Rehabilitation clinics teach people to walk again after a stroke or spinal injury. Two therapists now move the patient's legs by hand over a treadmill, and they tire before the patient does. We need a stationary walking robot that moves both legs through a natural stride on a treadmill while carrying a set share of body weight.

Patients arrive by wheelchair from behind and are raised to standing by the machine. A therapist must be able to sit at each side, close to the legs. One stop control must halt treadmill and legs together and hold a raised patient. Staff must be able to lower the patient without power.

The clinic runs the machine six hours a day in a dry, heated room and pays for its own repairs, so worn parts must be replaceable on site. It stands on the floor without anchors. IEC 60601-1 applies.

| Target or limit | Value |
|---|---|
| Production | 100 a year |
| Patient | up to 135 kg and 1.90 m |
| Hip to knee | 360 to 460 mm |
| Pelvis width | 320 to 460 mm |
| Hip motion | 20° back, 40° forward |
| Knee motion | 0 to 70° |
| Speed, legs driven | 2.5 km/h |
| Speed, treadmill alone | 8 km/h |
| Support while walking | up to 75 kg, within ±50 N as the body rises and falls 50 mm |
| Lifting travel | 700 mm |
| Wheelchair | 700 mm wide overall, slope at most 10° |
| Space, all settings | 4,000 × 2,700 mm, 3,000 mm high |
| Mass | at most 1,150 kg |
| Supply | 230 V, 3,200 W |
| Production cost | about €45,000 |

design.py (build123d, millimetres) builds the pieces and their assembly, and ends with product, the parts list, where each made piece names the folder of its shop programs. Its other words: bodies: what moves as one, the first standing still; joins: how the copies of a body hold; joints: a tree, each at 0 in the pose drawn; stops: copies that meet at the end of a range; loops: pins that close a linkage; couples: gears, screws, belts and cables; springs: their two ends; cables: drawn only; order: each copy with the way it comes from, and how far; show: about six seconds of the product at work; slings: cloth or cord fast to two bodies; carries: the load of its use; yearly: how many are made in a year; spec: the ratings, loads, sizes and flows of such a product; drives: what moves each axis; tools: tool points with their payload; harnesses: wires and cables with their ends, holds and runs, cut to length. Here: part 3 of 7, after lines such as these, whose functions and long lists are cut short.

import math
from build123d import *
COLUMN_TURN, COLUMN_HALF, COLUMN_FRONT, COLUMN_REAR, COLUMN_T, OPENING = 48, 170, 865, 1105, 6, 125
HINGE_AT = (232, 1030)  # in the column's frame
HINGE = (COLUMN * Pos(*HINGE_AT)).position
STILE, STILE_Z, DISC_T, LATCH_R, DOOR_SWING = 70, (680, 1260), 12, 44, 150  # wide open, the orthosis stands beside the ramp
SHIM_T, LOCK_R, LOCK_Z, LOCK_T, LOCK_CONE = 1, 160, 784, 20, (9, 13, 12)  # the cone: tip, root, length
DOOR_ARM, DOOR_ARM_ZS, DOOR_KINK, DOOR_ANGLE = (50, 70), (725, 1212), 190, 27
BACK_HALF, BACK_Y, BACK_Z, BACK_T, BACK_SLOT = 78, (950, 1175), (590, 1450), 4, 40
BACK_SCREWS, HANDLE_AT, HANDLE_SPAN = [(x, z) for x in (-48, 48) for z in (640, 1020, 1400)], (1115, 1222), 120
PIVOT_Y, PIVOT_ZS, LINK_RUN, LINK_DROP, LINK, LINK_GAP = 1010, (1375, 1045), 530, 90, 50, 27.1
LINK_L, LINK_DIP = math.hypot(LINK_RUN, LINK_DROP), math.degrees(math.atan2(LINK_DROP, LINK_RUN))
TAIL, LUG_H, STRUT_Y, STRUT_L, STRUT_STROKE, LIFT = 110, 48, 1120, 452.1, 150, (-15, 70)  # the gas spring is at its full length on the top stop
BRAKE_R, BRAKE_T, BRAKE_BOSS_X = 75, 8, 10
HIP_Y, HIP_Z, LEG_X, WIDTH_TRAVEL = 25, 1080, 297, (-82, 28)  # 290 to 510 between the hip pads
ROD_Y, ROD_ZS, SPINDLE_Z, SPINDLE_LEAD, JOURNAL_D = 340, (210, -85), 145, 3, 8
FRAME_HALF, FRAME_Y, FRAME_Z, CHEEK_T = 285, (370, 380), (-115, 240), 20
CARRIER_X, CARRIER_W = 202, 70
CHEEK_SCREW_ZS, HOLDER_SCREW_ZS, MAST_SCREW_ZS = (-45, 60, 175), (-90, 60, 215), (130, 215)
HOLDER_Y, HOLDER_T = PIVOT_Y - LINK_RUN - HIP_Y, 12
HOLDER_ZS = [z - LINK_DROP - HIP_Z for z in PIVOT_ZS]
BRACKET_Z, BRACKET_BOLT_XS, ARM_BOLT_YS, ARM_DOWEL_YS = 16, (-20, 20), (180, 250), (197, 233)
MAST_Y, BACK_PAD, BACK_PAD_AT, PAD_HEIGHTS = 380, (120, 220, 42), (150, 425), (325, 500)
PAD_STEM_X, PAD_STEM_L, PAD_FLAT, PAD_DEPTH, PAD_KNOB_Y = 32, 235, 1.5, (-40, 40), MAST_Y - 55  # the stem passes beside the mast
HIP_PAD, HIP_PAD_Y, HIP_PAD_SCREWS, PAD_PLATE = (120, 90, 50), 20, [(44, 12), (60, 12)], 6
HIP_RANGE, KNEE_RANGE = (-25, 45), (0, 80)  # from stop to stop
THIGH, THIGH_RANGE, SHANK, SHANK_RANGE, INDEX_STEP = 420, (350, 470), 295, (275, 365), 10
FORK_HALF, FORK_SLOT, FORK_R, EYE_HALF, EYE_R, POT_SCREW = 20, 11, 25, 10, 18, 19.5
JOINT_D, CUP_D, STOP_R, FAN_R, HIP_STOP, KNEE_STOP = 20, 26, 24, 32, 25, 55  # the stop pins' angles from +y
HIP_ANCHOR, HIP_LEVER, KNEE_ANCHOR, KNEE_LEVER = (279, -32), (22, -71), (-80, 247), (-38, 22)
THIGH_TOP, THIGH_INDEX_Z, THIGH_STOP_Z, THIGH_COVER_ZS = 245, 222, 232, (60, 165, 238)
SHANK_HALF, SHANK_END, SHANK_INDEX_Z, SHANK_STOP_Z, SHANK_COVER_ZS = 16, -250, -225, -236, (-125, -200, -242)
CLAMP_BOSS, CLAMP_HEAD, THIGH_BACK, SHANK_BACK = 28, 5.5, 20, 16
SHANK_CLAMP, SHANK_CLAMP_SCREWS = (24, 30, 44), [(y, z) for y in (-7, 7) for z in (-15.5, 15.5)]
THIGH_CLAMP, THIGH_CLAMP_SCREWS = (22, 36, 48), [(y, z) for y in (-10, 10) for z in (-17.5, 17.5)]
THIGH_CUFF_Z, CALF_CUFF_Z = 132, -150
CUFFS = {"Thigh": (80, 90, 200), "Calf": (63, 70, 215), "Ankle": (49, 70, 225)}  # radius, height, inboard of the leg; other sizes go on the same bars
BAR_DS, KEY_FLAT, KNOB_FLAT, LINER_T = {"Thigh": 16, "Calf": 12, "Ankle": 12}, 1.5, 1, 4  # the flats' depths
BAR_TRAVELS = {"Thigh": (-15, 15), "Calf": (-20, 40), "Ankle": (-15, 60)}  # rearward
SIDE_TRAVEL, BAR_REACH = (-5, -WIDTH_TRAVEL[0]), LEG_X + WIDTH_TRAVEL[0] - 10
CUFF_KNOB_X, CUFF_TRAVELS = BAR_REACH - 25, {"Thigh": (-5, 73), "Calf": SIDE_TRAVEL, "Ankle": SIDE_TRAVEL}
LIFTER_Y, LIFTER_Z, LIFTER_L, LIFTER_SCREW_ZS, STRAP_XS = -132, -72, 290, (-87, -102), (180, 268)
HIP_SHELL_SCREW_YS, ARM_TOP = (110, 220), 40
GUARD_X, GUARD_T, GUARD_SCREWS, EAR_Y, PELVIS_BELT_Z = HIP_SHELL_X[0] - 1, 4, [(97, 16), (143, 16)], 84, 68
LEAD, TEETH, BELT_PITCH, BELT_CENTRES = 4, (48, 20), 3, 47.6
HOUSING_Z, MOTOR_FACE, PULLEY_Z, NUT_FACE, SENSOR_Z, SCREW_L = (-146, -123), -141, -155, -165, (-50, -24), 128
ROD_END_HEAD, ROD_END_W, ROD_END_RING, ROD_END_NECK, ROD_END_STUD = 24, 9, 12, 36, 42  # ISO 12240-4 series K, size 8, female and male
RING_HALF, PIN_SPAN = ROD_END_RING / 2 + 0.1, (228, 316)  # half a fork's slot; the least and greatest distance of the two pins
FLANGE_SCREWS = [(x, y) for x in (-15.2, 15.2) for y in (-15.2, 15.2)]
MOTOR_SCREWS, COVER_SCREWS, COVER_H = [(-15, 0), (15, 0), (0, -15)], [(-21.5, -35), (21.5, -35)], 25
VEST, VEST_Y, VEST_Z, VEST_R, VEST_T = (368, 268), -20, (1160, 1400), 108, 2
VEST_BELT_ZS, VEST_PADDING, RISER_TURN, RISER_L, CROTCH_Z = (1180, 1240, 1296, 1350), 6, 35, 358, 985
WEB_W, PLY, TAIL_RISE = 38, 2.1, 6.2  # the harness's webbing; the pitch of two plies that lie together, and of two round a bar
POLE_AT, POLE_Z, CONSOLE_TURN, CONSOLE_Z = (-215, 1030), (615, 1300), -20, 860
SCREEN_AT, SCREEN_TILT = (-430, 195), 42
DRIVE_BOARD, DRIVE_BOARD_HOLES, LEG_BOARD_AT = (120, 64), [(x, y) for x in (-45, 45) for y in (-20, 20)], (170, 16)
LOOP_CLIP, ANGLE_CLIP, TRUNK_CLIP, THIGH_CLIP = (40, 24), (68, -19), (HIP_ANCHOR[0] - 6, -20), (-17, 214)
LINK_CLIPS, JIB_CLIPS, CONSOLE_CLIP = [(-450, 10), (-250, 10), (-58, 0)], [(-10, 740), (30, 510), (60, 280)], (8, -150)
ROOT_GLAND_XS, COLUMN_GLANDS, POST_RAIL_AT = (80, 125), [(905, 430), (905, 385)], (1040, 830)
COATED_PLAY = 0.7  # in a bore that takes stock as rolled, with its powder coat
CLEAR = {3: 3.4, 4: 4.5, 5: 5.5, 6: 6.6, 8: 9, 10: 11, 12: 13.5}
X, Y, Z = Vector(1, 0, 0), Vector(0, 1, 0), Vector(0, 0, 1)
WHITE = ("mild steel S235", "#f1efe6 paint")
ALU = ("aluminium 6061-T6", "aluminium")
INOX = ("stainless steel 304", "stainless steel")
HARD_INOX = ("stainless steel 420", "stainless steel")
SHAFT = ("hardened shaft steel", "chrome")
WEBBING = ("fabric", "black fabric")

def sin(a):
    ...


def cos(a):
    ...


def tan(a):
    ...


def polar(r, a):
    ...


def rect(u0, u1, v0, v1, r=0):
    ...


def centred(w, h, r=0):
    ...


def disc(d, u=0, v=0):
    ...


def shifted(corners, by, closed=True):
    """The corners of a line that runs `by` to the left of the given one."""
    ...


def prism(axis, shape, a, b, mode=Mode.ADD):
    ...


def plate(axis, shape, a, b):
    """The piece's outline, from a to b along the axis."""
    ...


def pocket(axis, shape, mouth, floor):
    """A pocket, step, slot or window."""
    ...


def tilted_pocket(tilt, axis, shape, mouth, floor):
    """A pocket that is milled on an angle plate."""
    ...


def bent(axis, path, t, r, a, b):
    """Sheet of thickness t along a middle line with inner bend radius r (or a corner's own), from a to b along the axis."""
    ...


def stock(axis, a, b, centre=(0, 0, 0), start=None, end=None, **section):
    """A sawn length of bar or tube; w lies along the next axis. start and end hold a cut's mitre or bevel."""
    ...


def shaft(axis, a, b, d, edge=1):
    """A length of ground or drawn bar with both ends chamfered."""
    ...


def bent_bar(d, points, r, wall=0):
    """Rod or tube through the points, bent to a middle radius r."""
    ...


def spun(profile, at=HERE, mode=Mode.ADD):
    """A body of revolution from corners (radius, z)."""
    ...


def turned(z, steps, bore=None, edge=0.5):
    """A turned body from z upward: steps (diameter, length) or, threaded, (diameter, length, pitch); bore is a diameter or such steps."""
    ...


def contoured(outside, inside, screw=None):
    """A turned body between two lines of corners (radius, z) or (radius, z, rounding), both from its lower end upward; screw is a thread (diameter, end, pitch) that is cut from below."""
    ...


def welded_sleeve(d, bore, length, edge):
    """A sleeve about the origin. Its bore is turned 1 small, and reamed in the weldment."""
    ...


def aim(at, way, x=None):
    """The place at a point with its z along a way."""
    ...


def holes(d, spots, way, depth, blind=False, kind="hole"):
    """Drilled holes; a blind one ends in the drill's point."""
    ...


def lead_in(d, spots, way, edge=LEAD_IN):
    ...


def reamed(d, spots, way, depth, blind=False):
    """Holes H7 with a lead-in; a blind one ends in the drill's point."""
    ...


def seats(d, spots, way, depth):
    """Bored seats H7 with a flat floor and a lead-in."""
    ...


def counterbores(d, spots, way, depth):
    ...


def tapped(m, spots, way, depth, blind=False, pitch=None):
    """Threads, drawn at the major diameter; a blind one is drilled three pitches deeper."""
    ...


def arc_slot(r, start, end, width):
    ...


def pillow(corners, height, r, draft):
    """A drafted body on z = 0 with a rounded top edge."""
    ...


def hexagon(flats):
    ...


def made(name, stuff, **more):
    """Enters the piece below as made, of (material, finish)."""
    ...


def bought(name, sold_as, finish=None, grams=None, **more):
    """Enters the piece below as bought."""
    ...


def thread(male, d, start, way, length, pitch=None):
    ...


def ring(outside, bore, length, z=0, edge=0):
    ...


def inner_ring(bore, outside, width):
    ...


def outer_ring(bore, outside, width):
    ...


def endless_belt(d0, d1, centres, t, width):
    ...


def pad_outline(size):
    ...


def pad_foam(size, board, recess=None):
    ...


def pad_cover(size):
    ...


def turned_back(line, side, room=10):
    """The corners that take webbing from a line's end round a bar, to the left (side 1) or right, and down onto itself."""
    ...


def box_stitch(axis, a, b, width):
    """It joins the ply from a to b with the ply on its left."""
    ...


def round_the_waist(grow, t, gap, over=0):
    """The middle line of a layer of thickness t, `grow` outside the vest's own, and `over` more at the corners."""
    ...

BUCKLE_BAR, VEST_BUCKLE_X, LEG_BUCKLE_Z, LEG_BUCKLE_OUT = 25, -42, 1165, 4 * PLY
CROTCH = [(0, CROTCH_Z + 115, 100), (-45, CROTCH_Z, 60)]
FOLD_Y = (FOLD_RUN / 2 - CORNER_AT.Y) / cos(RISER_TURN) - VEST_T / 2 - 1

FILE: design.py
@made("Leg pad", ("foam", "black foam"))
def make_leg_pad():
    """Two lie on each leg strap, and their points meet over its fold."""
    t, tip = 8, FOLD_Y - 4
    with BuildPart() as p:
        start = Vector(CROTCH[0][:2]) * 0.8 + Vector(CROTCH[1][:2]) * 0.2
        line = shifted([(start.X, start.Y), CROTCH[1], (tip, CROTCH_Z)], -1 - t / 2, False)
        bent("x", [q[:2] for q in line], t, CROTCH[1][2] - t, -30, 30)
        for s in (-1, 1):
            pocket("z", [(s * 4, tip), (s * 30, tip), (s * 30, tip + 19)], CROTCH_Z + 2 * t, CROTCH_Z)
    return p.part


@made("Vest belt", ("fabric", "#2a2a2c fabric"))
def make_vest_belt():
    reach = BUCKLE_BAR - TAIL_RISE / 2
    line = round_the_waist(VEST_T / 2 + 1, 2, (VEST_BUCKLE_X - reach, VEST_BUCKLE_X + reach), 2 + PLY)
    (x, y), (far, corner, _) = line[0], shifted(line[-3:], -PLY, False)
    way = (Vector(far[:2]) - Vector(corner[:2])).normalized()
    with BuildPart() as p:
        bent("z", [(x + 115, y - TAIL_RISE), (x, y - TAIL_RISE), *line, *turned_back(line, -1), corner, tuple(Vector(corner[:2]) + way * 54)[:2]], 2, 2, -WEB_W / 2, WEB_W / 2)
        box_stitch("z", *(tuple(Vector(line[-2][:2]) + way * run)[:2] for run in (9, 50)), WEB_W)
    return p.part


# The pelvis belt ties the patient to the orthosis: from the ear of one hip guard round the front of the harness to the other, with a buckle at each hip.
BELT_EAR = Vector(LEG_X + GUARD_X - GUARD_T / 2, HIP_Y + EAR_Y + 3, HIP_Z + PELVIS_BELT_Z)
BELT_CORNER = Vector(176, VEST_Y - VEST[1] / 2 - 18, BELT_EAR.Z)
BELT_WAY, HIP_BUCKLE = (BELT_CORNER - BELT_EAR).normalized(), 135


@made("Pelvis tab", WEBBING)
def make_pelvis_tab():
    line = [(24, 0), (HIP_BUCKLE - BUCKLE_BAR + TAIL_RISE / 2, 0)]
    with BuildPart() as p:
        bent("z", [(90, PLY), (24, PLY), (10, 3.9), (-4.6, 3.9), (-4.6, -3.9), (10, -3.9), *line, *turned_back(line, -1), (27, -PLY)], 2, 2, -WEB_W / 2, WEB_W / 2)
        for ends in (((30, 0), (87, 0)), ((87, 0), (30, 0))):
            box_stitch("z", *ends, WEB_W)
    return p.part


@made("Pelvis belt", WEBBING)
def make_pelvis_belt():
    turn, out = BELT_EAR + BELT_WAY * (HIP_BUCKLE + BUCKLE_BAR - TAIL_RISE / 2), Z.cross(BELT_WAY) * TAIL_RISE
    half = [(BELT_CORNER.X, BELT_CORNER.Y, 100), *((q.X, q.Y) for q in (turn, turn + out, turn + out + BELT_WAY * 70))]
    with BuildPart() as p:
        bent("z", [(-x, *rest) for x, *rest in half[::-1]] + half, 2, 2, -WEB_W / 2, WEB_W / 2)
    return p.part


# ---------------------------------------------------------------- console
@made("Pole lug", WHITE)
def make_pole_lug():
    with BuildPart() as p:
        plate("z", [(-COLUMN_HALF - POLE_AT[0], -28), (-COLUMN_HALF - POLE_AT[0], 28), (-28, 28, 28), (-28, -28, 28)], 0, 12)
        holes(CLEAR[10], [(0, 0, 0)], Z, 12)
    return p.part


@made("Console pole", WHITE)
def make_console_pole():
    with BuildPart() as p:
        stock("z", *POLE_Z, type="round", d=35)
        tapped(10, [(0, 0, POLE_Z[0])], Z, 22, True)
        tapped(10, [(0, 0, POLE_Z[1])], -Z, 22, True)
    return p.part


TRAY_YS, TRAY_H, TRAY_SCREW_YS = (-600, -250), 85, (-270, -300, -420)
STAND_SCREWS, VESA = [(x, -345) for x in (-45, 45)], [(x, y) for x in (-50, 50) for y in (-50, 50)]  # VESA 100


@made("Console arm", WHITE)
def make_console_arm():
    with BuildPart() as p:
        stock("y", -450, 28, (0, 0, -40), type="box", w=80, h=50, wall=5, r=7)
        seats(35 + COATED_PLAY, [(0, 0, 0)], -Z, 5)
        seats(35 + COATED_PLAY, [(0, 0, -80)], Z, 5)
        tapped(5, [(0, y, 0) for y in TRAY_SCREW_YS], -Z, 5)
        tapped(6, [(-25, 0, -40)], X, 5)
        tapped(4, [(*CONSOLE_CLIP, 0)], -Z, 5)
    return p.part


@made("Console tray", WHITE)
def make_console_tray():
    with BuildPart() as p:
        bent("y", [(-188.5, TRAY_H - 6), (-188.5, 1.5), (188.5, 1.5), (188.5, TRAY_H - 6)], 3, 3, *TRAY_YS)
        holes(CLEAR[5], [(0, y, 0) for y in TRAY_SCREW_YS], Z, 3)
    return p.part


@made("Console top", WHITE)
def make_console_top():
    with BuildPart() as p:
        plate("z", rect(-190, 190, TRAY_YS[0] + 60, TRAY_YS[1], 2), TRAY_H - 6, TRAY_H)
        holes(14, [(0, y, TRAY_H) for y in TRAY_SCREW_YS], -Z, 6)
        tapped(6, [(x, y, TRAY_H) for x, y in STAND_SCREWS], -Z, 6)
    return p.part


SCREEN = Pos(0, *SCREEN_AT) * Rot(SCREEN_TILT, 0, 0)


@made("Screen stand", WHITE)
def make_screen_stand():
    low, high = ((SCREEN * Pos(0, y, -1.5)).position for y in (-70, 75))
    with BuildPart() as p:
        bent("x", [(low.Y, low.Z), (high.Y, high.Z), (high.Y, TRAY_H + 1.5), (high.Y + 55, TRAY_H + 1.5)], 3, 3, -65, 65)
        holes(CLEAR[6], [(x, y, TRAY_H) for x, y in STAND_SCREWS], Z, 3)
        holes(CLEAR[4], [(SCREEN * Pos(x, y)).position for x, y in VESA], -Plane(SCREEN).z_dir, 3)
        for x in (-50, 50):
            pocket("y", rect(x - 7, x + 7, 165, 222, 5), high.Y + 2, high.Y - 2)  # lets the driver through
    return p.part


@bought("Panel computer", "medical panel computer 15 inch, 25 W over Ethernet, VESA 100", "#f1efe6 plastic", 4200, threads=[thread(False, 4, (x, y, 0), Z, 9) for x, y in VESA])
def make_panel_computer():
    with BuildPart() as p:
        add(pillow(centred(385, 270, 12), 36, 5, 0))
        prism("z", centred(345, 225), 36, 34, Mode.SUBTRACT)
        holes(4, [(x, y, 0) for x, y in VESA], Z, 9)
    return p.part


@bought("Touch glass", "medical panel computer 15 inch, 25 W over Ethernet, VESA 100", "#33484f plastic", 350)
def make_touch_glass():
    with BuildPart() as p:
        prism("z", centred(345, 225), 34, 36)
    return p.part


# ---------------------------------------------------------------- door and parallelogram
LATCH_ANGLE, DOOR_STOP_ANGLE = -42, 138  # round the hinge, from +x
HINGE_LUG = [(COLUMN_HALF - HINGE_AT[0], -60), (45, -60, 40), (45, 60, 40), (COLUMN_HALF - HINGE_AT[0], 60)]
DOOR_REACH = (-BACK_HALF - HINGE.X - DOOR_KINK) / cos(DOOR_ANGLE)
DOOR_MOUTH_Y = HINGE.Y + DOOR_REACH * sin(DOOR_ANGLE)


@made("Lower hinge lug", WHITE)
def make_lower_hinge_lug():
    with BuildPart() as p:
        plate("z", HINGE_LUG, -15, 0)
        reamed(15.97, [(0, 0, 0)], -Z, 15)
    return p.part


@made("Upper hinge lug", WHITE)
def make_upper_hinge_lug():
    with BuildPart() as p:
        plate("z", HINGE_LUG, 0, 15)
        reamed(15.97, [(0, 0, 15)], -Z, 15)
        tapped(16, [(*polar(LATCH_R, LATCH_ANGLE - COLUMN_TURN), 15)], -Z, 15, pitch=1.5)
        tapped(10, [(*polar(LATCH_R, DOOR_STOP_ANGLE - COLUMN_TURN), 15)], -Z, 15)
    return p.part


@made("Door stile", WHITE)
def make_door_stile():
    with BuildPart() as p:
        stock("z", *STILE_Z, type="box", w=STILE, h=STILE, wall=5, r=8)
    return p.part


@made("Stile foot", WHITE)
def make_stile_foot():
    with BuildPart() as p:
        plate("z", centred(STILE + 10, STILE + 10, 12), -DISC_T, 0)
        reamed(18, [(0, 0, 0)], -Z, DISC_T)
    return p.part


@made("Latch disc", WHITE)
def make_latch_disc():
    with BuildPart() as p:
        plate("z", disc(120), 0, DISC_T)
        pocket("z", arc_slot(LATCH_R, DOOR_STOP_ANGLE - DOOR_SWING, DOOR_STOP_ANGLE, 10.2), DISC_T, 0)
        reamed(18, [(0, 0, DISC_T)], -Z, DISC_T)
        holes(10.2, [(*polar(LATCH_R, LATCH_ANGLE - a), DISC_T) for a in (0, DOOR_SWING)], -Z, DISC_T)
    return p.part


LOCK_AT, SOCKET_Z = Vector(HINGE_AT) + Vector(polar(LOCK_R, -COLUMN_TURN)), DOOR_ARM_ZS[0] + DOOR_ARM[1] / 2
SOCKET_H, LOCK_TURNS = LOCK_Z - SOCKET_Z - 6, (7, 20)  # turns until the door is free, and until the screw is out


@made("Lock arm", WHITE)
def make_lock_arm():
    x, y = LOCK_AT.X, LOCK_AT.Y
    with BuildPart() as p:
        plate("z", [(COLUMN_HALF, y - 12), (x - 40, y - 12, 20), (x - 20, y - 20, 20), (x + 22, y - 20, 18), (x + 22, y + 18, 18), (COLUMN_HALF, y + 65)], 0, LOCK_T)  # the handrail's sleeve passes it
        tapped(16, [(x, y, LOCK_T)], -Z, LOCK_T)
    return p.part


@made("Lock socket", ("structural steel S355", WHITE[1]))
def make_lock_socket():
    tip, root, length = LOCK_CONE
    deep = SOCKET_H - length - 3
    with BuildPart() as p:
        contoured([(14.5, 0), (15, 0.5), (15, SOCKET_H - 1), (14, SOCKET_H)], [(tip / 2, 0), (tip / 2 - 0.5, 0.5), (tip / 2 - 0.5, deep), (root / 2, SOCKET_H)])
    return p.part


@made("Lock screw", ("steel C45", "blackened steel"), threads=[thread(True, 16, (0, 0, 4), Z, 26)])
def make_lock_screw():
    tip, root, length = LOCK_CONE
    with BuildPart() as p:
        contoured([(tip / 2, -length), (root / 2, 0), (root / 2, 2.5), (8, 4), (8, 35), (12, 35), (12, 54), (11, 55)], [(0, -length), (0, 55)], (16, 30, 2))
        reamed(7.98, [(12, 0, 45)], -X, 24)  # for the tommy bar
    return p.part


@made("Door root", WHITE)
def make_door_root():
    with BuildPart() as p:
        stock("x", STILE / 2, DOOR_KINK, end={"mitre": -DOOR_ANGLE / 2}, type="box", w=DOOR_ARM[0], h=DOOR_ARM[1], wall=5, r=7)
        tapped(16, [(x, 0, -DOOR_ARM[1] / 2) for x in ROOT_GLAND_XS], Z, 5, pitch=1.5)
    return p.part


@made("Door arm", WHITE)
def make_door_arm():
    with BuildPart() as p:
        stock("x", 0, DOOR_REACH, start={"mitre": DOOR_ANGLE / 2}, end={"mitre": DOOR_ANGLE}, type="box", w=DOOR_ARM[0], h=DOOR_ARM[1], wall=5, r=7)
    return p.part


def link_edge(lift, side, reach):
    """Over a pivot: the height at which a link's upper (side 1) or lower face passes `reach` before the pivot."""
    return reach * tan(lift) + side * LINK / 2 / cos(lift)

def post_half(side):
    x, (front, rear), t = side * (BACK_HALF - BACK_T / 2), BACK_Y, BACK_T / 2
    # The lower link stops on the two ends of its window.
    window = [PIVOT_ZS[1] + link_edge(lift - LINK_DIP, s, PIVOT_Y - front) for lift, s in zip(LIFT, (-1, 1))]
    with BuildPart() as p:
        bent("z", [(0, front + t), (x, front + t), (x, rear - t), (side * 36, rear - t)], BACK_T, 10, BACK_Z[0] + BACK_T, BACK_Z[1] - BACK_T)
        pocket("y", rect(-BACK_SLOT, BACK_SLOT, 1282, BACK_Z[1] + 10, 4), front, front + BACK_T)
        pocket("y", rect(-BACK_SLOT, BACK_SLOT, *window, 4), front, front + BACK_T)
        holes(16.5, [(side * BACK_HALF, PIVOT_Y, z) for z in PIVOT_ZS], X * -side, BACK_T)
        holes(12, [(side * BACK_HALF, PIVOT_Y, PIVOT_ZS[0] - BRAKE_R)], X * -side, BACK_T)
        holes(22, [(side * BACK_HALF, q.Y, q.Z) for q in (STRUT_TOP, STRUT_FOOT)], X * -side, BACK_T)
        tapped(4, [(x, rear, z) for x, z in BACK_SCREWS if x * side > 0], -Y, BACK_T)
        if side > 0:
            holes(CLEAR[6], [(BACK_HALF, HANDLE_AT[0], HANDLE_AT[1] + s * HANDLE_SPAN / 2) for s in (-1, 1)], -X, BACK_T)
        else:
            holes(25, [(-BACK_HALF, DOOR_MOUTH_Y, DOOR_ARM_ZS[0])], X, BACK_T)  # the legs' cables go into the lower arm
    return p.part


LOWER_LINK = Pos(0, PIVOT_Y, PIVOT_ZS[1]) * Rot(LINK_DIP, 0, 0)
STRUT_TOP, STRUT_FOOT = Vector(0, STRUT_Y, BACK_Z[1] - BACK_T - LUG_H), (LOWER_LINK * Pos(0, TAIL)).position


@made("Right post half", WHITE)
def make_right_post_half():
    return post_half(-1)


@made("Left post half", WHITE)
def make_left_post_half():
    return post_half(1)


@made("Post lid", WHITE)
def make_post_lid():
    with BuildPart() as p:
        plate("z", rect(-BACK_HALF, BACK_HALF, *BACK_Y, 14), -BACK_T, 6 - BACK_T)  # the gas spring pushes on it
        pocket("z", rect(-BACK_SLOT, BACK_SLOT, BACK_Y[0] - 20, PIVOT_Y + 50, 8), 6 - BACK_T, -BACK_T)
    return p.part


@made("Post floor", WHITE)
def make_post_floor():
    with BuildPart() as p:
        plate("z", rect(-BACK_HALF, BACK_HALF, *BACK_Y, 14), 0, BACK_T)
    return p.part


@made("Post cover", WHITE)
def make_post_cover():
    with BuildPart() as p:
        plate("y", rect(-62, 62, BACK_Z[0] + 8, BACK_Z[1] - 8, 6), 0, 2)
        holes(CLEAR[4], [(x, 0, z) for x, z in BACK_SCREWS], Y, 2)
    return p.part


@bought("Door handle", "bridge handle 120, front fixing M6", "black plastic", 50, material="PA6-GF30")
def make_door_handle():
    with BuildPart() as p:
        half = HANDLE_SPAN / 2
        prism("y", [(0, -half - 9), (42, -half - 9, 14), (42, half + 9, 14), (0, half + 9), (0, half - 9), (30, half - 9, 8), (30, 9 - half, 8), (0, 9 - half)], -10, 10)
        holes(CLEAR[6], [(0, 0, s * half) for s in (-1, 1)], X, 10)
        holes(11, [(10, 0, s * half) for s in (-1, 1)], X, 35)
    return p.part


@made("Pivot boss", WHITE)
def make_pivot_boss():
    return ring(36, 16.3, BACK_HALF - BACK_T - LINK_GAP - SHIM_T, edge=0.5)


@made("Brake boss", WHITE)
def make_brake_boss():
    length = BACK_HALF - BACK_T - BRAKE_BOSS_X
    with BuildPart() as p:
        stock("z", 0, length, type="round", d=25)
        holes(CLEAR[10], [(0, 0, length)], -Z, length - 22, True)
        tapped(10, [(0, 0, 0)], Z, 22)
    return p.part


@made("Brake sector", WHITE)
def make_brake_sector():
    """It hangs under the upper link. The brake lever squeezes it against a set screw and parks the orthosis at any height, with 110 N m; for walking it is slackened."""
    rim = [(*polar((BRAKE_R + 12) / cos(14), a), 12) for a in range(-2, -115, -28)]
    with BuildPart() as p:
        plate("x", [(-40, -LINK / 2), (40, -LINK / 2), *rim], -BRAKE_T / 2, BRAKE_T / 2)
    return p.part


@made("Link hub", WHITE)
def make_link_hub():
    with BuildPart() as p:
        welded_sleeve(24.9, 18, LINK + 2, 0.3)
    return p.part


LINK_TUBE = dict(type="box", w=LINK, h=LINK, wall=4, r=6)


@made("Upper link", WHITE)
def make_upper_link():
    with BuildPart() as p:
        stock("y", LINK_DROP - LINK_RUN, 28, start={"mitre": -22.5}, **LINK_TUBE)
        holes(25, [(LINK / 2, 0, 0)], -X, LINK)
    return p.part


@made("Link nose", WHITE)
def make_link_nose():
    with BuildPart() as p:
        stock("y", -26, LINK_DROP / sin(45), end={"mitre": 22.5}, **LINK_TUBE)
        holes(25, [(LINK / 2, 0, 0)], -X, LINK)
    return p.part


@made("Lower link", WHITE)
def make_lower_link():
    with BuildPart() as p:
        stock("y", -LINK_L - 26, TAIL - LUG_H, **LINK_TUBE)
        holes(25, [(LINK / 2, y, 0) for y in (0, -LINK_L)], -X, LINK)
        for s in (-1, 1):
            tapped(4, [(s * LINK / 2, y, z) for y, z in LINK_CLIPS], X * -s, 4)
    return p.part


@made("Strut lug", WHITE)
def make_strut_lug():
    with BuildPart() as p:
        plate("x", [(-LUG_H, -25), (14, -14, 12), (14, 14, 12), (-LUG_H, 25)], -4, 4)
        reamed(9.98, [(4, 0, 0)], -X, 8)
    return p.part


# At walking height it is 117 in and pushes 2350 N, which on its lever of 108 balances the orthosis' 255 N m. Its valve trims that; higher up the weight wins a little.
STRUT = "gas spring 14/28 with filling valve and threaded eyes, stroke 150, length 450 to 455, 1900 N extended, progression 30 %"


@bought("Balance spring tube", STRUT, "black paint", 330)
def make_balance_spring_tube():
    with BuildPart() as p:
        prism("z", disc(28), 30, 250)
        prism("x", [(-10, 31), (-10, -10, 10), (10, -10, 10), (10, 31)], -6, 6)
        holes(10.1, [(6, 0, 0)], -X, 12)
        holes(14.1, [(0, 0, 250)], -Z, 200)
    return p.part


@bought("Balance spring rod", STRUT, "chrome", 300)
def make_balance_spring_rod():
    with BuildPart() as p:
        prism("z", disc(14), 205 - STRUT_L, -45)
        prism("x", [(-10, -46), (-10, 10, 10), (10, 10, 10), (10, -46)], -6, 6)
        holes(10.1, [(6, 0, 0)], -X, 12)
    return p.part


def pivot_pin(half):
    with BuildPart() as p:
        shaft("x", -half, half, 16)
        for s in (-1, 1):
            tapped(8, [(s * half, 0, 0)], X * -s, 17, True)
    return p.part


@made("Post pin", ("stainless steel 303", "stainless steel"))
def make_post_pin():
    return pivot_pin(BACK_HALF)


@made("Holder pin", ("stainless steel 303", "stainless steel"))
def make_holder_pin():
    return pivot_pin(LINK_GAP + HOLDER_T)


# ---------------------------------------------------------------- pelvis unit
CHEEK_X, HOLDER_X = FRAME_HALF - CHEEK_T / 2, LINK_GAP + HOLDER_T / 2


@made("Holder plate", ALU)
def make_holder_plate():
    with BuildPart() as p:
        plate("x", [(FRAME_Y[1], HOLDER_ZS[1] - 30), (HOLDER_Y + 30, HOLDER_ZS[1] - 30, 25), (HOLDER_Y + 30, FRAME_Z[1], 25), (FRAME_Y[1], FRAME_Z[1])], -HOLDER_T / 2, HOLDER_T / 2)
        reamed(16, [(HOLDER_T / 2, HOLDER_Y, z) for z in HOLDER_ZS], -X, HOLDER_T)
        tapped(6, [(0, FRAME_Y[1], z) for z in HOLDER_SCREW_ZS], Y, 17, True)
    return p.part


@made("Back plate", ALU)
def make_back_plate():
    with BuildPart() as p:
        plate("y", rect(-FRAME_HALF, FRAME_HALF, *FRAME_Z, 6), *FRAME_Y)
        for s in (-1, 1):
            pocket("y", rect(s * 75, s * 225, -60, 180, 25), *FRAME_Y)
        holes(CLEAR[8], [(s * CHEEK_X, FRAME_Y[0], z) for s in (-1, 1) for z in CHEEK_SCREW_ZS] + [(0, FRAME_Y[0], z) for z in MAST_SCREW_ZS], Y, 10)
        holes(CLEAR[6], [(s * HOLDER_X, FRAME_Y[0], z) for s in (-1, 1) for z in HOLDER_SCREW_ZS], Y, 10)
    return p.part


@made("Frame cheek", ALU)
def make_frame_cheek():
    with BuildPart() as p:
        plate("x", [(ROD_Y - 25, FRAME_Z[0], 12), (FRAME_Y[0], FRAME_Z[0]), (FRAME_Y[0], FRAME_Z[1]), (ROD_Y - 25, FRAME_Z[1], 12)], -CHEEK_T / 2, CHEEK_T / 2)
        reamed(20, [(CHEEK_T / 2, ROD_Y, z) for z in ROD_ZS], -X, CHEEK_T)
        reamed(12, [(CHEEK_T / 2, ROD_Y, SPINDLE_Z)], -X, CHEEK_T)
        tapped(8, [(0, FRAME_Y[0], z) for z in CHEEK_SCREW_ZS], -Y, 18, True)
        tapped(6, [(0, ROD_Y - 25, z) for z in ROD_ZS], Y, 17)
    return p.part


@made("Pelvis rod", SHAFT)
def make_pelvis_rod():
    with BuildPart() as p:
        shaft("x", -FRAME_HALF, FRAME_HALF, 20)
    return p.part


@bought("Rod bush", "wrapped PTFE bush 20 x 23 x 20", "bronze", 15, material="phosphor bronze")
def make_rod_bush():
    return ring(23.05, 20.06, 20, -20, 0.3)  # ISO 3547: oversize for a 23 H7 housing


@bought("Spindle bush", "sintered bronze bush 8 x 12 x 20", "bronze", 8, material="sintered bronze")
def make_spindle_bush():
    return ring(12.04, JOURNAL_D + 0.06, CHEEK_T, -CHEEK_T / 2, 0.3)


@made("Hip carrier", ALU)
def make_hip_carrier():
    half = CARRIER_W / 2
    with BuildPart() as p:
        plate("y", rect(-half, half, ROD_ZS[1] - 25, ROD_ZS[0] + 25, 5), -24, 24)
        for low, high in ((-60, -12), (46, 120)):
            pocket("y", rect(10 - half, half - 10, low, high, 11), 24, -24)
        reamed(23, [(half, 0, z) for z in ROD_ZS], -X, CARRIER_W)
        lead_in(23, [(-half, 0, z) for z in ROD_ZS], X)
        reamed(22, [(half, 0, SPINDLE_Z)], -X, CARRIER_W)
        holes(CLEAR[10], [(x, 24, BRACKET_Z) for x in BRACKET_BOLT_XS], -Y, 48)
        counterbores(18, [(x, 24, BRACKET_Z) for x in BRACKET_BOLT_XS], -Y, 18)
        tapped(6, [(0, 24, SPINDLE_Z)], -Y, 15)
    return p.part


WIDTH_SCREW = "lead screw Tr12 x 3, right and left hand, ends machined, with two round bronze nuts"


@bought("Width spindle", WIDTH_SCREW, "blackened steel", 480)
def make_width_spindle():
    with BuildPart() as p:
        inside = FRAME_HALF - CHEEK_T - 0.1
        prism("x", disc(12), -inside, inside)
        prism("x", disc(JOURNAL_D), -FRAME_HALF - 32, FRAME_HALF)  # under the root of 8.5 (ISO 2904), so that the nuts pass
    return p.part


@bought("Width nut", WIDTH_SCREW, "bronze", 70)
def make_width_nut():
    return ring(22, 12.1, 30, -15, 0.5)


@bought("Handwheel", "spoked handwheel 100 with revolving handle, bore 8", "black plastic", 150, threads=[thread(False, 5, (0, JOURNAL_D / 2, 8), Y, 9)])
def make_handwheel():
    with BuildPart() as p:
        spun([(JOURNAL_D / 2, 0), (13, 0), (13, 18), (38, 20), (38, 14, 2), (51, 14, 5), (51, 34, 5), (38, 34, 2), (38, 27), (JOURNAL_D / 2, 27)])
        holes(22, [(*polar(26, a), 16) for a in (60, 180, 300)], Z, 12)
        spun([(0, 33), (5, 33), (6, 48), (9, 72, 30), (8, 92, 6), (0, 92)], Pos(43, 0))
        holes(5, [(0, 0, 8)], Y, 14)
    return p.part


@made("Hip bracket", ALU)
def make_hip_bracket():
    arm, rear, half = LEG_X - FORK_HALF - CARRIER_X, ROD_Y - 24, CARRIER_W / 2
    with BuildPart() as p:
        plate("z", [(-half, rear), (-half, rear - 40, 30), (arm - 30, 160, 15), (arm, 160), (arm, 268), (half, 285, 15), (half, rear)], -20, 20)
        tapped(10, [(x, rear, 0) for x in BRACKET_BOLT_XS], -Y, 23, True)
        tapped(10, [(arm, y, 0) for y in ARM_BOLT_YS], -X, 24, True)
        reamed(7.98, [(arm, y, 0) for y in ARM_DOWEL_YS], -X, 12, True)
    return p.part


@made("Pad mast", ALU)
def make_pad_mast():
    with BuildPart() as p:
        plate("x", [(FRAME_Y[1], 110), (MAST_Y + 32, 110), (MAST_Y + 32, 530, 5), (MAST_Y - 35, 530, 5), (MAST_Y - 35, 250), (FRAME_Y[1], 250, 7)], -10, 10)
        pocket("x", rect(MAST_Y - 4.5, MAST_Y + 4.5, PAD_HEIGHTS[0] - 4, PAD_HEIGHTS[1] + 4, 4.5), 10, -10)
        tapped(8, [(0, FRAME_Y[1], z) for z in MAST_SCREW_ZS], Y, 18, True)
    return p.part


@made("Pad clamp", ALU)
def make_pad_clamp():
    with BuildPart() as p:
        plate("x", [(-70, -20, 3), (20, -20, 20), (20, 20, 20), (-70, 20, 3)], -20, PAD_STEM_X + 16)
        pocket("y", rect(-10.02, 10.02, -35, 35), 20, -35)
        holes(CLEAR[8], [(-20, 0, 0)], X, 28)
        tapped(8, [(10, 0, 0)], X, 14)
        reamed(20, [(PAD_STEM_X, -70, 0)], Y, 90)
        tapped(6, [(PAD_STEM_X, PAD_KNOB_Y - MAST_Y, 20)], -Z, 11)
    return p.part


@made("Pad stem", INOX)
def make_pad_stem():
    with BuildPart() as p:
        shaft("z", 0, PAD_STEM_L, 20)
        knob = PAD_KNOB_Y - BACK_PAD_AT[0]
        pocket("y", rect(-16, 16, knob + PAD_DEPTH[0] - 3, knob + PAD_DEPTH[1] + 3), 10, 10 - PAD_FLAT)  # the knob bears on this flat and stops at its ends
        tapped(8, [(0, 0, 0)], Z, 17, True)
    return p.part


@made("Back pad plate", ALU)
def make_back_pad_plate():
    with BuildPart() as p:
        plate("z", pad_outline(BACK_PAD), 0, PAD_PLATE)
        holes(CLEAR[8], [(PAD_STEM_X, 0, 0)], Z, PAD_PLATE)
    return p.part


@made("Back pad foam", ("foam", "grey foam"))
def make_back_pad_foam():
    return pad_foam(BACK_PAD, PAD_PLATE, disc(22, PAD_STEM_X))


@made("Back pad cover", ("leather", "#1c1c1e leather"))
def make_back_pad_cover():
    return pad_cover(BACK_PAD)


@made("Hip pad plate", ALU)
def make_hip_pad_plate():
    with BuildPart() as p:
        plate("z", pad_outline(HIP_PAD), 0, PAD_PLATE)
        holes(CUP_D + 1, [(-HIP_PAD_Y, 0, 0)], Z, PAD_PLATE)
        tapped(5, [(y - HIP_PAD_Y, s * z, 0) for y, z in HIP_PAD_SCREWS for s in (-1, 1)], Z, PAD_PLATE)
    return p.part


@made("Hip pad foam", ("foam", "grey foam"))
def make_hip_pad_foam():
    return pad_foam(HIP_PAD, PAD_PLATE)


@made("Hip pad cover", ("leather", "#1c1c1e leather"))
def make_hip_pad_cover():
    return pad_cover(HIP_PAD)


# ---------------------------------------------------------------- linear drive: four in the legs, one in the column
@made("Drive housing", ALU)
def make_drive_housing():
    low, high = HOUSING_Z
    with BuildPart() as p:
        plate("z", [(26, 26, 22), (-26, 26, 22), (-26, -BELT_CENTRES - 22, 24), (26, -BELT_CENTRES - 22, 24)], low, high)
        pocket("z", rect(-45, 45, -90, -26.5), high, MOTOR_FACE)
        seats(35, [(0, 0, high)], -Z, 20)
        pocket("z", disc(30), high - 20, low)
        tapped(4, [(x, y, high) for x, y in FLANGE_SCREWS], -Z, 9, True)
        reamed(15, [(0, -BELT_CENTRES, MOTOR_FACE)], -Z, MOTOR_FACE - low)
        holes(CLEAR[3], [(x, y - BELT_CENTRES, MOTOR_FACE) for x, y in MOTOR_SCREWS], -Z, MOTOR_FACE - low)
        tapped(3, [(x, y, low) for x, y in COVER_SCREWS], Z, MOTOR_FACE - low)
    return p.part


@made("Belt cover", ("PA12", "black plastic"))
def make_belt_cover():
    """It shuts in the belt, both pulleys and the turning nut of a hip drive."""
    nose, outline = NUT_FACE - 24 - HOUSING_Z[0], rect(-27, 27, -BELT_CENTRES - 22, 27, 26)
    with BuildPart() as p:
        prism("z", outline, -COVER_H, 0)
        prism("z", disc(32), nose, -COVER_H)
        prism("z", shifted(outline, 1.8), 2 - COVER_H, 0, Mode.SUBTRACT)
        prism("z", disc(28), nose, 0, Mode.SUBTRACT)
        for x, y in COVER_SCREWS:
            prism("z", disc(9, x, y), -COVER_H, 0)
        holes(CLEAR[3], [(x, y, 0) for x, y in COVER_SCREWS], -Z, COVER_H)
    return p.part


NUT_BEARING = "matched pair of sealed angular contact ball bearings 7003 DB, 17 x 35 x 20"


@bought("Nut bearing inner", NUT_BEARING, "bright steel", 26)
def make_nut_bearing_inner():
    return inner_ring(17, 35, 20)


@bought("Nut bearing outer", NUT_BEARING, "bright steel", 52)
def make_nut_bearing_outer():
    return outer_ring(17, 35, 20)


@made("Nut spindle", ("steel C45", "blackened steel"))
def make_nut_spindle():
    with BuildPart() as p:
        turned(NUT_FACE, [(28.03, 18), (22, 4), (17, 20), (17, 7, 1)], 12.6, 0.4)
        tapped(20, [(0, 0, NUT_FACE)], Z, 11.5, True, 1)
    return p.part


@bought("Lock nut", "shaft lock nut M17 x 1", "blackened steel", 12, threads=[thread(False, 17, (0, 0, 0), Z, 5, 1)])
def make_lock_nut():
    with BuildPart() as p:
        spun([(8.5, 0), (11.2, 0), (14, 1.5), (14, 5), (8.5, 5)])
        with PolarLocations(14, 4):
            Box(4, 4, 12, mode=Mode.SUBTRACT)
    return p.part


BALL_SCREW = "ball screw 12 x 4, thread 128 long, end M8, with wipered nut, nose M20 x 1, 6.5 kN"  # on the hip's stop its end still stands 3.5 out of the nut


@bought("Ball screw", BALL_SCREW, "bright steel", 105, threads=[thread(True, 8, (0, 0, 0), -Z, 12)])
def make_ball_screw():
    with BuildPart() as p:
        turned(-12, [(8, 12), (12, SCREW_L)])
    return p.part


@bought("Ball nut", BALL_SCREW, "grey steel", 70, threads=[thread(True, 20, (0, 0, 0), Z, 10, 1)])
def make_ball_nut():
    with BuildPart() as p:
        turned(-24, [(25.5, 24), (20, 10)], 12.06, 0.3)
    return p.part


PULLEY_DS = [n * BELT_PITCH / math.pi for n in TEETH]


@bought("Nut pulley", "timing pulley HTD 3M, 48 teeth, 9 mm belt, bore 28", "aluminium", 30, material="aluminium 6061", threads=[thread(False, 4, (14, 0, 0), X, 8.5)])
def make_nut_pulley():
    with BuildPart() as p:
        turned(-5.5, [(PULLEY_DS[0], 11)], 28, 0.3)
        holes(4, [(12, 0, 0)], X, 12)
    return p.part


@bought("Motor pulley", "timing pulley HTD 3M, 20 teeth, 9 mm belt, bore 6, short hub", "aluminium", 10, material="aluminium 6061", threads=[thread(False, 3, (3, 0, -9), X, 4)])
def make_motor_pulley():
    with BuildPart() as p:
        turned(-12, [(14, 6), (23, 1), (PULLEY_DS[1], 10), (23, 1)], 6, 0)
        holes(3, [(0, 0, -9)], X, 8)
    return p.part


@bought("Drive belt", "timing belt HTD 3M, 9 wide, endless, 201 long, 67 teeth", "black rubber", 4, material="rubber", flexible=True)
def make_drive_belt():
    return endless_belt(*PULLEY_DS, BELT_CENTRES, 1.2, 9)


DRIVE_MOTOR = "coreless DC motor 40 x 71, 48 V 150 W, 7000 rpm, 0.19 N m, 3.2 A, shaft 6 with flat"


@bought("Drive motor", DRIVE_MOTOR, "black paint", 380, threads=[thread(False, 3, (x, y, 0), Z, 6) for x, y in MOTOR_SCREWS])
def make_drive_motor():
    with BuildPart() as p:
        turned(-2, [(15, 2), (40, 71)], edge=0.4)
        spun([(0, -2), (3.03, -2), (3.03, 10), (10.1, 10), (10.1, 60), (0, 60)], mode=Mode.SUBTRACT)
        holes(3, [(x, y, 0) for x, y in MOTOR_SCREWS], Z, 6)
    return p.part


@bought("Drive rotor", DRIVE_MOTOR, "bright steel", 100)
def make_drive_rotor():
    with BuildPart() as p:
        turned(-26, [(6, 36.1), (20, 49.8)], edge=0)
        prism("z", rect(2.5, 4, -3, 3), -26, -12, Mode.SUBTRACT)
    return p.part


@made("Guide tube", ALU)
def make_guide_tube():
    low, top = HOUSING_Z[1], SENSOR_Z[0]
    with BuildPart() as p:
        turned(low, [(51, 5), (35, 8), (20, top - low - 13)])
        holes(13, [(0, 0, low)], Z, top - low - 13.5, True)
        counterbores(30, [(0, 0, low)], Z, 9)
        tapped(8, [(0, 0, top)], -Z, 16)
        holes(CLEAR[4], [(x, y, low) for x, y in FLANGE_SCREWS], Z, 5)
    return p.part


@bought("Force sensor", "in-line load cell 5 kN, socket and stud M8, bridge output, with cable", "stainless steel", 65,
        threads=[thread(True, 8, (0, 0, SENSOR_Z[0]), -Z, 12), thread(False, 8, (0, 0, SENSOR_Z[1]), -Z, 19.5)])
def make_force_sensor():
    low, high = SENSOR_Z
    with BuildPart() as p:
        turned(low - 12, [(8, 12), (14, 3), (24, high - low - 10), (14, 7)])
        holes(8, [(0, 0, high)], -Z, 19.5)
    return p.part


ROD_END, ANCHOR_END = (f"{kind} rod end M8, ISO 12240-4 series K, bore 8, steel on PTFE, 10 kN" for kind in ("female", "male"))


def rod_end_head():
    prism("x", disc(ROD_END_HEAD), -ROD_END_W / 2, ROD_END_W / 2)
    spun([(0, -5), (6.05, -5), (6.05, -3.05), (7.05, -3.05), (7.05, 3.05), (6.05, 3.05), (6.05, 5), (0, 5)], aim((0, 0, 0), X), Mode.SUBTRACT)


def rod_end_ring():
    half = ROD_END_RING / 2
    with BuildPart() as p:
        spun([(4, -half), (6, -half), (6, -3), (7, -3), (7, 3), (6, 3), (6, half), (4, half)], aim((0, 0, 0), X))
    return p.part


@bought("Rod end", ROD_END, "zinc steel", 38, threads=[thread(False, 8, (0, 0, -ROD_END_NECK), Z, 16)])
def make_rod_end():
    with BuildPart() as p:
        rod_end_head()
        prism("z", centred(ROD_END_W, 12), -17, -9)
        prism("z", disc(12.5), -ROD_END_NECK, -16)
        prism("z", hexagon(14), -ROD_END_NECK, 5 - ROD_END_NECK)
        holes(8, [(0, 0, -ROD_END_NECK)], Z, 16)
    return p.part


@bought("Rod end ring", ROD_END, "bright steel", 8)
def make_rod_end_ring():
    return rod_end_ring()


@bought("Anchor end", ANCHOR_END, "zinc steel", 26, threads=[thread(True, 8, (0, 0, -ROD_END_STUD), Z, 25)])
def make_anchor_end():
    with BuildPart() as p:
        rod_end_head()
        prism("z", disc(8), -ROD_END_STUD, -9)
    return p.part


@bought("Anchor end ring", ANCHOR_END, "bright steel", 8)
def make_anchor_end_ring():
    return rod_end_ring()


# One on each side of a rod end's head fills the fork, so that the screw's torque can't roll the head on its ball
@bought("Thrust washer", "plastic thrust washer 14 x 20 x 1.5, dry running", "dark grey plastic", 0.4, material="acetal (POM)")
def make_thrust_washer():
    return ring(20, 14, 1.5)


# ---------------------------------------------------------------- legs
def joint_fork(stop):
    """The bore for the two bearings of a hip or knee, the hole for its stop pin, and the threads for the potentiometer on either side."""
    seats(CUP_D - 0.03, [(FORK_HALF, 0, 0)], -X, 2 * FORK_HALF + 1)  # R6 for an HK2010 in aluminium, bored in line
    lead_in(CUP_D - 0.03, [(-FORK_HALF, 0, 0)], X)
    reamed(7.98, [(FORK_HALF, *polar(STOP_R, stop))], -X, 2 * FORK_HALF)
    for s in (1, -1):
        tapped(3, [(s * FORK_HALF, 0, z) for z in (-POT_SCREW, POT_SCREW)], X * -s, FORK_HALF - FORK_SLOT)


def joint_eye(start, end):
    """The axle's bore, and the slot whose ends stop the joint on the fork's pin."""
    reamed(JOINT_D - 0.04, [(EYE_HALF, 0, 0)], -X, 2 * EYE_HALF)
    pocket("x", arc_slot(STOP_R, start + 0.5, end - 0.5, 8.5), EYE_HALF, -EYE_HALF - 0.5)


@made("Hip arm", ALU)
def make_hip_arm():
    y, z = HIP_ANCHOR
    with BuildPart() as p:
        plate("x", [(-FORK_R, -FORK_R, FORK_R), (80, -FORK_R, 20), (100, -8, 20), (y - 13, -8, 9), (y - 13, z - 13, 13), (y + 13, z - 13, 13), (y + 13, ARM_TOP, 38), (50, ARM_TOP, 60), (-FORK_R, 20, 24)], -FORK_HALF, FORK_HALF)
        pocket("y", rect(-FORK_SLOT, FORK_SLOT, -40, 55, 9), -FORK_R, FAN_R + 3)
        pocket("z", rect(-RING_HALF, RING_HALF, y - 22, y + 22, RING_HALF), z - 13, z + 14)
        joint_fork(HIP_STOP)
        reamed(8.03, [(FORK_HALF, y, BRACKET_Z) for y in ARM_DOWEL_YS], -X, 2 * FORK_HALF)
        lead_in(8.03, [(-FORK_HALF, y, BRACKET_Z) for y in ARM_DOWEL_YS], X)
        reamed(7.98, [(FORK_HALF, y, z)], -X, 2 * FORK_HALF)
        holes(CLEAR[10], [(FORK_HALF, y, BRACKET_Z) for y in ARM_BOLT_YS], -X, 2 * FORK_HALF)
        holes(CLEAR[5], [(FORK_HALF, y, z) for y, z in HIP_PAD_SCREWS], -X, 2 * FORK_HALF)
        tapped(4, [(0, y, ARM_TOP) for y in HIP_SHELL_SCREW_YS], -Z, 10, True)
        for s in (1, -1):
            counterbores(18, [(s * FORK_HALF, y, BRACKET_Z) for y in ARM_BOLT_YS], X * -s, 11)
            tapped(3, [(s * FORK_HALF, LEG_BOARD_AT[0] + u, LEG_BOARD_AT[1] + v) for u, v in DRIVE_BOARD_HOLES], X * -s, 8, True)
            tapped(4, [(s * FORK_HALF, *at) for at in (LOOP_CLIP, ANGLE_CLIP, TRUNK_CLIP)], X * -s, 10, True)
            tapped(6, [(s * FORK_HALF, *at) for at in GUARD_SCREWS], X * -s, 15, True)
    return p.part


@made("Thigh bar", ("aluminium 7075-T6", "aluminium"))
def make_thigh_bar():
    (y, z), (short, long), half = HIP_LEVER, THIGH_RANGE, 14.9
    with BuildPart() as p:
        plate("x", [(-EYE_R, FAN_R, EYE_R), (-EYE_R, -85), (-half, -100), (-half, -302, 4), (half, -302, 4), (half, -100, 10), (y + 12, z - 9, 12), (y + 12, z + 12, 9), (EYE_R, z + 12, 6.5),
                    (EYE_R, -28, 10), (FAN_R, -12, 10), (FAN_R, FAN_R, FAN_R)], -EYE_HALF, EYE_HALF)
        pocket("y", rect(-RING_HALF, RING_HALF, z - 22, z + 26, RING_HALF), y + 12, y - 13)
        pocket("y", rect(-3, 3, THIGH_STOP_Z - long - 2.5, THIGH_STOP_Z - short + 2.5, 3), half, half - 6)
        joint_eye(*(HIP_STOP + a for a in HIP_RANGE))
        reamed(7.98, [(EYE_HALF, y, z)], -X, 2 * EYE_HALF)
        holes(6.1, [(EYE_HALF, 0, THIGH_INDEX_Z - length) for length in range(short, long + 1, INDEX_STEP)], -X, 2 * EYE_HALF)
    return p.part


RIB_SCREWS, HORN_TOP = [(x, -62) for x in (-11, 11)], KNEE_ANCHOR[1] + 12


@made("Thigh", ALU)
def make_thigh():
    y, z = KNEE_ANCHOR
    with BuildPart() as p:
        plate("x", [(FORK_R, -FORK_R, FORK_R), (FORK_R, 20, 20), (15, 38, 10), (15, THIGH_TOP), (-24, THIGH_TOP), (-50, HORN_TOP), (y - 12, HORN_TOP, 12), (y - 12, z - 12, 12), (y + 22, z - 12, 9), (-22, 168, 30), (-22, 50), (-FORK_R, 35), (-FORK_R, -FORK_R, FORK_R)], -FORK_HALF, FORK_HALF)
        pocket("y", rect(-10.1, 10.1, 40, THIGH_TOP + 20, 7), 15, -15)
        pocket("z", rect(-FORK_SLOT, FORK_SLOT, -40, 40, 9), -FORK_R, FAN_R + 2)
        pocket("y", rect(-RING_HALF, RING_HALF, z - 22, z + 24, RING_HALF), y - 12, y + 14)
        joint_fork(KNEE_STOP)
        reamed(7.98, [(FORK_HALF, y, z)], -X, 2 * FORK_HALF)
        tapped(4, [(s * 15, 15, z) for s in (-1, 1) for z in THIGH_COVER_ZS], -Y, 8.5, True)
        tapped(4, [(x, y, HORN_TOP) for x, y in RIB_SCREWS], -Z, 9, True)
        for s in (1, -1):
            tapped(10, [(s * FORK_HALF, 0, THIGH_INDEX_Z)], X * -s, 10, pitch=1)
            tapped(5, [(s * FORK_HALF, u, THIGH_CUFF_Z + v) for u, v in THIGH_CLAMP_SCREWS], X * -s, 10)
            tapped(4, [(s * FORK_HALF, *SCOOP_SCREW)], X * -s, 10)
            tapped(4, [(s * FORK_HALF, *THIGH_CLIP)], X * -s, 9, True)
    return p.part


@made("Thigh cover", INOX)
def make_thigh_cover():
    with BuildPart() as p:
        plate("y", rect(-FORK_HALF, FORK_HALF, 48, THIGH_TOP, 2), 15, THIGH_BACK)
        holes(CLEAR[4], [(s * 15, THIGH_BACK, z) for s in (-1, 1) for z in THIGH_COVER_ZS], -Y, 5)
        tapped(5, [(0, THIGH_BACK, THIGH_STOP_Z)], -Y, 5)
    return p.part


@made("Shank", ("aluminium 7075-T6", "aluminium"))
def make_shank():
    y, z = KNEE_LEVER
    with BuildPart() as p:
        fan = [(*polar(FAN_R / cos(22), -47), 6), *((*polar(FAN_R / cos(20), a), FAN_R - 0.1) for a in (-5, 35)), (*polar(FAN_R / cos(22), 77), 7)]
        plate("x", [(EYE_R, -30, 10), *fan, (-6, 19, 10), (-24, 8, 5.5), (y + 10, z + 11, 10), (y - 11, z + 11, 11), (y - 11, z - 8, 20), (-EYE_R, -26, 20), (-EYE_R, SHANK_END), (12, SHANK_END), (12, -112), (EYE_R, -90)], -SHANK_HALF, SHANK_HALF)
        for s in (1, -1):
            pocket("x", rect(-65, 45, -32, 50), s * SHANK_HALF, s * EYE_HALF)
            tapped(10, [(s * SHANK_HALF, 0, SHANK_INDEX_Z)], X * -s, 7, pitch=1)
            tapped(5, [(s * SHANK_HALF, u, CALF_CUFF_Z + v) for u, v in SHANK_CLAMP_SCREWS], X * -s, 7)
        pocket("y", rect(-9.1, 9.1, SHANK_END - 20, -110, 7), 14, -12)
        pocket("y", rect(-RING_HALF, RING_HALF, z - 17, z + 24, RING_HALF), y - 11, y + 16)
        joint_eye(*(KNEE_STOP - a for a in KNEE_RANGE[::-1]))
        reamed(7.98, [(EYE_HALF, y, z)], -X, 2 * EYE_HALF)
        tapped(3, [(s * 12.5, 12, z) for s in (-1, 1) for z in SHANK_COVER_ZS], -Y, 7.5, True)
        holes(CLEAR[6], [(0, -EYE_R, z) for z in LIFTER_SCREW_ZS], Y, 2 * EYE_R)
        counterbores(11, [(0, EYE_R, z) for z in LIFTER_SCREW_ZS], -Y, 10)
    return p.part


@made("Shank cover", INOX)
def make_shank_cover():
    with BuildPart() as p:
        plate("y", rect(-SHANK_HALF, SHANK_HALF, SHANK_END, -114, 2), 12, SHANK_BACK)
        holes(CLEAR[3], [(s * 12.5, SHANK_BACK, z) for s in (-1, 1) for z in SHANK_COVER_ZS], -Y, 4)
        tapped(5, [(0, SHANK_BACK, SHANK_STOP_Z)], -Y, 4)
    return p.part


@made("Shank bar", ALU)
def make_shank_bar():
    short, long = SHANK_RANGE
    with BuildPart() as p:
        plate("x", rect(-11.9, 11.9, -SHANK_CLAMP[2] / 2, 156, 2), -9, 9)
        pocket("y", rect(-3, 3, SHANK_STOP_Z + short - 2.5, SHANK_STOP_Z + long + 2.5, 3), 11.9, 6)
        holes(6.1, [(9, 0, SHANK_INDEX_Z + length) for length in range(short, long + 1, INDEX_STEP)], -X, 18)
        tapped(5, [(9, *at) for at in SHANK_CLAMP_SCREWS], -X, 18)
        tapped(4, [(0, -11.9, 0)], Y, 10, True)
    return p.part


@bought("Buffer", "rubber buffer 18 x 5, stud M4", "black rubber", 4, threads=[thread(True, 4, (0, 0, 0), -Z, 8)])
def make_buffer():
    with BuildPart() as p:
        spun([(0, -8), (2, -8), (2, 0), (9, 0), (9, 5, 2), (0, 5)])
    return p.part


@made("Joint axle", SHAFT)
def make_joint_axle():
    with BuildPart() as p:
        shaft("z", -20.5, 20.5, JOINT_D, 0.5)  # h6; the needles run on its hard skin
        holes(6.05, [(0, 0, 20.5)], -Z, 12, True)
    return p.part


@made("Joint spacer", ("phosphor bronze", "bronze"))
def make_joint_spacer():
    with BuildPart() as p:
        plate("z", disc(35), 0, FORK_SLOT - EYE_HALF - 0.1)  # the thrust washer between eye and fork
        holes(JOINT_D + 0.2, [(0, 0, 0)], Z, 1)
    return p.part


POT = "dual conductive plastic potentiometer 2 x 5 k, 0.5 %, flange mount, shaft 6, with two cables"


@bought("Potentiometer", POT, "#24407a plastic", 22)
def make_potentiometer():
    with BuildPart() as p:
        turned(0, [(46, 3), (22, 11)], edge=0)
        spun([(0, 0), (13.05, 0), (13.05, 1.2), (3.03, 1.2), (3.03, 4), (7.1, 4), (7.1, 9), (0, 9)], mode=Mode.SUBTRACT)
        holes(CLEAR[3], [(s * POT_SCREW, 0, 0) for s in (-1, 1)], Z, 3)
    return p.part


@bought("Potentiometer shaft", POT, "bright steel", 5)
def make_potentiometer_shaft():
    with BuildPart() as p:
        turned(-10, [(6, 14.1), (14, 4.8)], edge=0)
    return p.part


BAR_X, BAR_TIP, BAR_SKEW, BAR_KEY, WIPER = 10, -105, 38, (16, 20, 5), (15, 3)


def bar_key_outline(floor, play=0):
    _, length, t = BAR_KEY
    return rect(-length / 2 - play, length / 2 + play, floor - play, floor + t + play, t / 2 + play)


def cuff_clamp(name, size, screws):
    """The bar lies in the metal bore. At the drives' peaks that bears 125 MPa, and each screw 4 kN on the shank and 6 on the thigh."""
    (w, d, h), bar = size, BAR_DS[name]
    plate("x", centred(d, h, 3), 0, CLAMP_BOSS)
    for s in (-1, 1):  # a square boss is left for the lever's thread
        pocket("x", rect(-d, d, s * 7, s * h), CLAMP_BOSS, w)
        pocket("x", rect(s * 7, s * d, -h, h), CLAMP_BOSS, w)
    holes(CLEAR[5], [(w, *at) for at in screws], -X, w)
    counterbores(9.5, [(w, *at) for at in screws], -X, CLAMP_HEAD)
    tapped(8, [(CLAMP_BOSS, 0, 0)], -X, CLAMP_BOSS - BAR_X - bar / 2 + 2)
    pocket("x", bar_key_outline(bar / 2 - KEY_FLAT, 0.03), 0, BAR_KEY[0] + 0.1)  # the link shuts the key in
    reamed(bar + 0.15, [(BAR_X, d / 2, 0)], -Y, d)  # play for a bar that is hardened and not ground; the lever takes it up


@made("Cuff clamp", ALU)
def make_cuff_clamp():
    with BuildPart() as p:
        cuff_clamp("Calf", SHANK_CLAMP, SHANK_CLAMP_SCREWS)
        for s in (-1, 1):
            seats(WIPER[0], [(BAR_X, s * SHANK_CLAMP[1] / 2, 0)], Y * -s, WIPER[1])
    return p.part


@made("Thigh clamp", ALU)
def make_thigh_clamp():
    with BuildPart() as p:
        cuff_clamp("Thigh", THIGH_CLAMP, THIGH_CLAMP_SCREWS)
    return p.part


@made("Bar key", HARD_INOX)
def make_bar_key():
    """As hard as the bar, it lies on the flat for 15 and keeps the bar from turning: 80 N along the leg press it with 120 MPa"""
    with BuildPart() as p:
        plate("x", bar_key_outline(0), 0, BAR_KEY[0])
    return p.part

@made("Bar bush", ("acetal (POM)", "#e8551c plastic"))
def make_bar_bush():
    """It wipes the bar, and bears no load."""
    d, length = WIPER
    with BuildPart() as p:
        turned(-length, [(d + 0.1, length), (17.5, 2)], BAR_DS["Calf"] + 0.2, 0.2)
    return p.part


def cuff_bar(name, link_half):
    """It is drawn askew, as it lies in the vise. Hardened after milling, the thigh's bar bears 100 MPa at the hip's rated torque, and 730 at its peak on the shortest thigh.
    The clamp's key lies in a closed flat. The cuff's flat runs out at the tip, and its knob stands in a closed one behind: two turns of the knob let the cuff off"""
    d, rear, leg = BAR_DS[name], CUFFS[name][0] + 16, -link_half - BAR_X
    (forward, back), (inward, outward), knob, key = BAR_TRAVELS[name], CUFF_TRAVELS[name], leg - CUFF_KNOB_X, BAR_KEY[1] / 2 - 0.2

    def askew(points):
        return [(u * cos(BAR_SKEW) - v * sin(BAR_SKEW), u * sin(BAR_SKEW) + v * cos(BAR_SKEW), *corner) for u, v, *corner in points]

    with BuildPart() as p:
        bent_bar(d, askew([(0, BAR_TIP if name != "Thigh" else -back - 15), (0, rear), (leg - BAR_REACH, rear)]), 2 * d)
        pocket("z", askew(rect(-16, 16, -back - key, key - forward, 7)), d / 2, d / 2 - KEY_FLAT)
        pocket("z", askew(rect(leg - BAR_REACH - 5, knob + outward + CUFF_HOLDER + 1, rear - 16, rear + 16, 7)), d / 2, d / 2 - KEY_FLAT)
        tilted_pocket(Rot(0, 0, BAR_SKEW), "y", rect(knob + inward - 3, knob + outward + 3, -16, 16, 9), rear + d / 2, rear + d / 2 - KNOB_FLAT)
    return p.part


@made("Thigh cuff bar", HARD_INOX)
def make_thigh_cuff_bar():
    return cuff_bar("Thigh", FORK_HALF)


@made("Calf cuff bar", HARD_INOX)
def make_calf_cuff_bar():
    return cuff_bar("Calf", SHANK_HALF)


@made("Ankle cuff bar", HARD_INOX)
def make_ankle_cuff_bar():
    return cuff_bar("Ankle", 9)


CUFF_LAP, CUFF_HOLDER, CUFF_BACK, STRAP_ANGLE, STRAP_SCREW_ZS = 22, 20, 33, 30, (-22, 0, 22)
LOOP_T, LOOP_HINGE, LOOP_L, LOOP_ANGLE, LOOP_SCREWS = 2.5, Vector(0.2, -29), 18, 40, [(-10, z) for z in (-16, 16)]


def strap_seat(name):
    """Where the strap's fixed end is clamped on the shell's outer rear quarter; x points out of the shell."""
    return Pos(3, 3) * Rot(0, 0, STRAP_ANGLE) * Pos(CUFFS[name][0] + 1, 0)
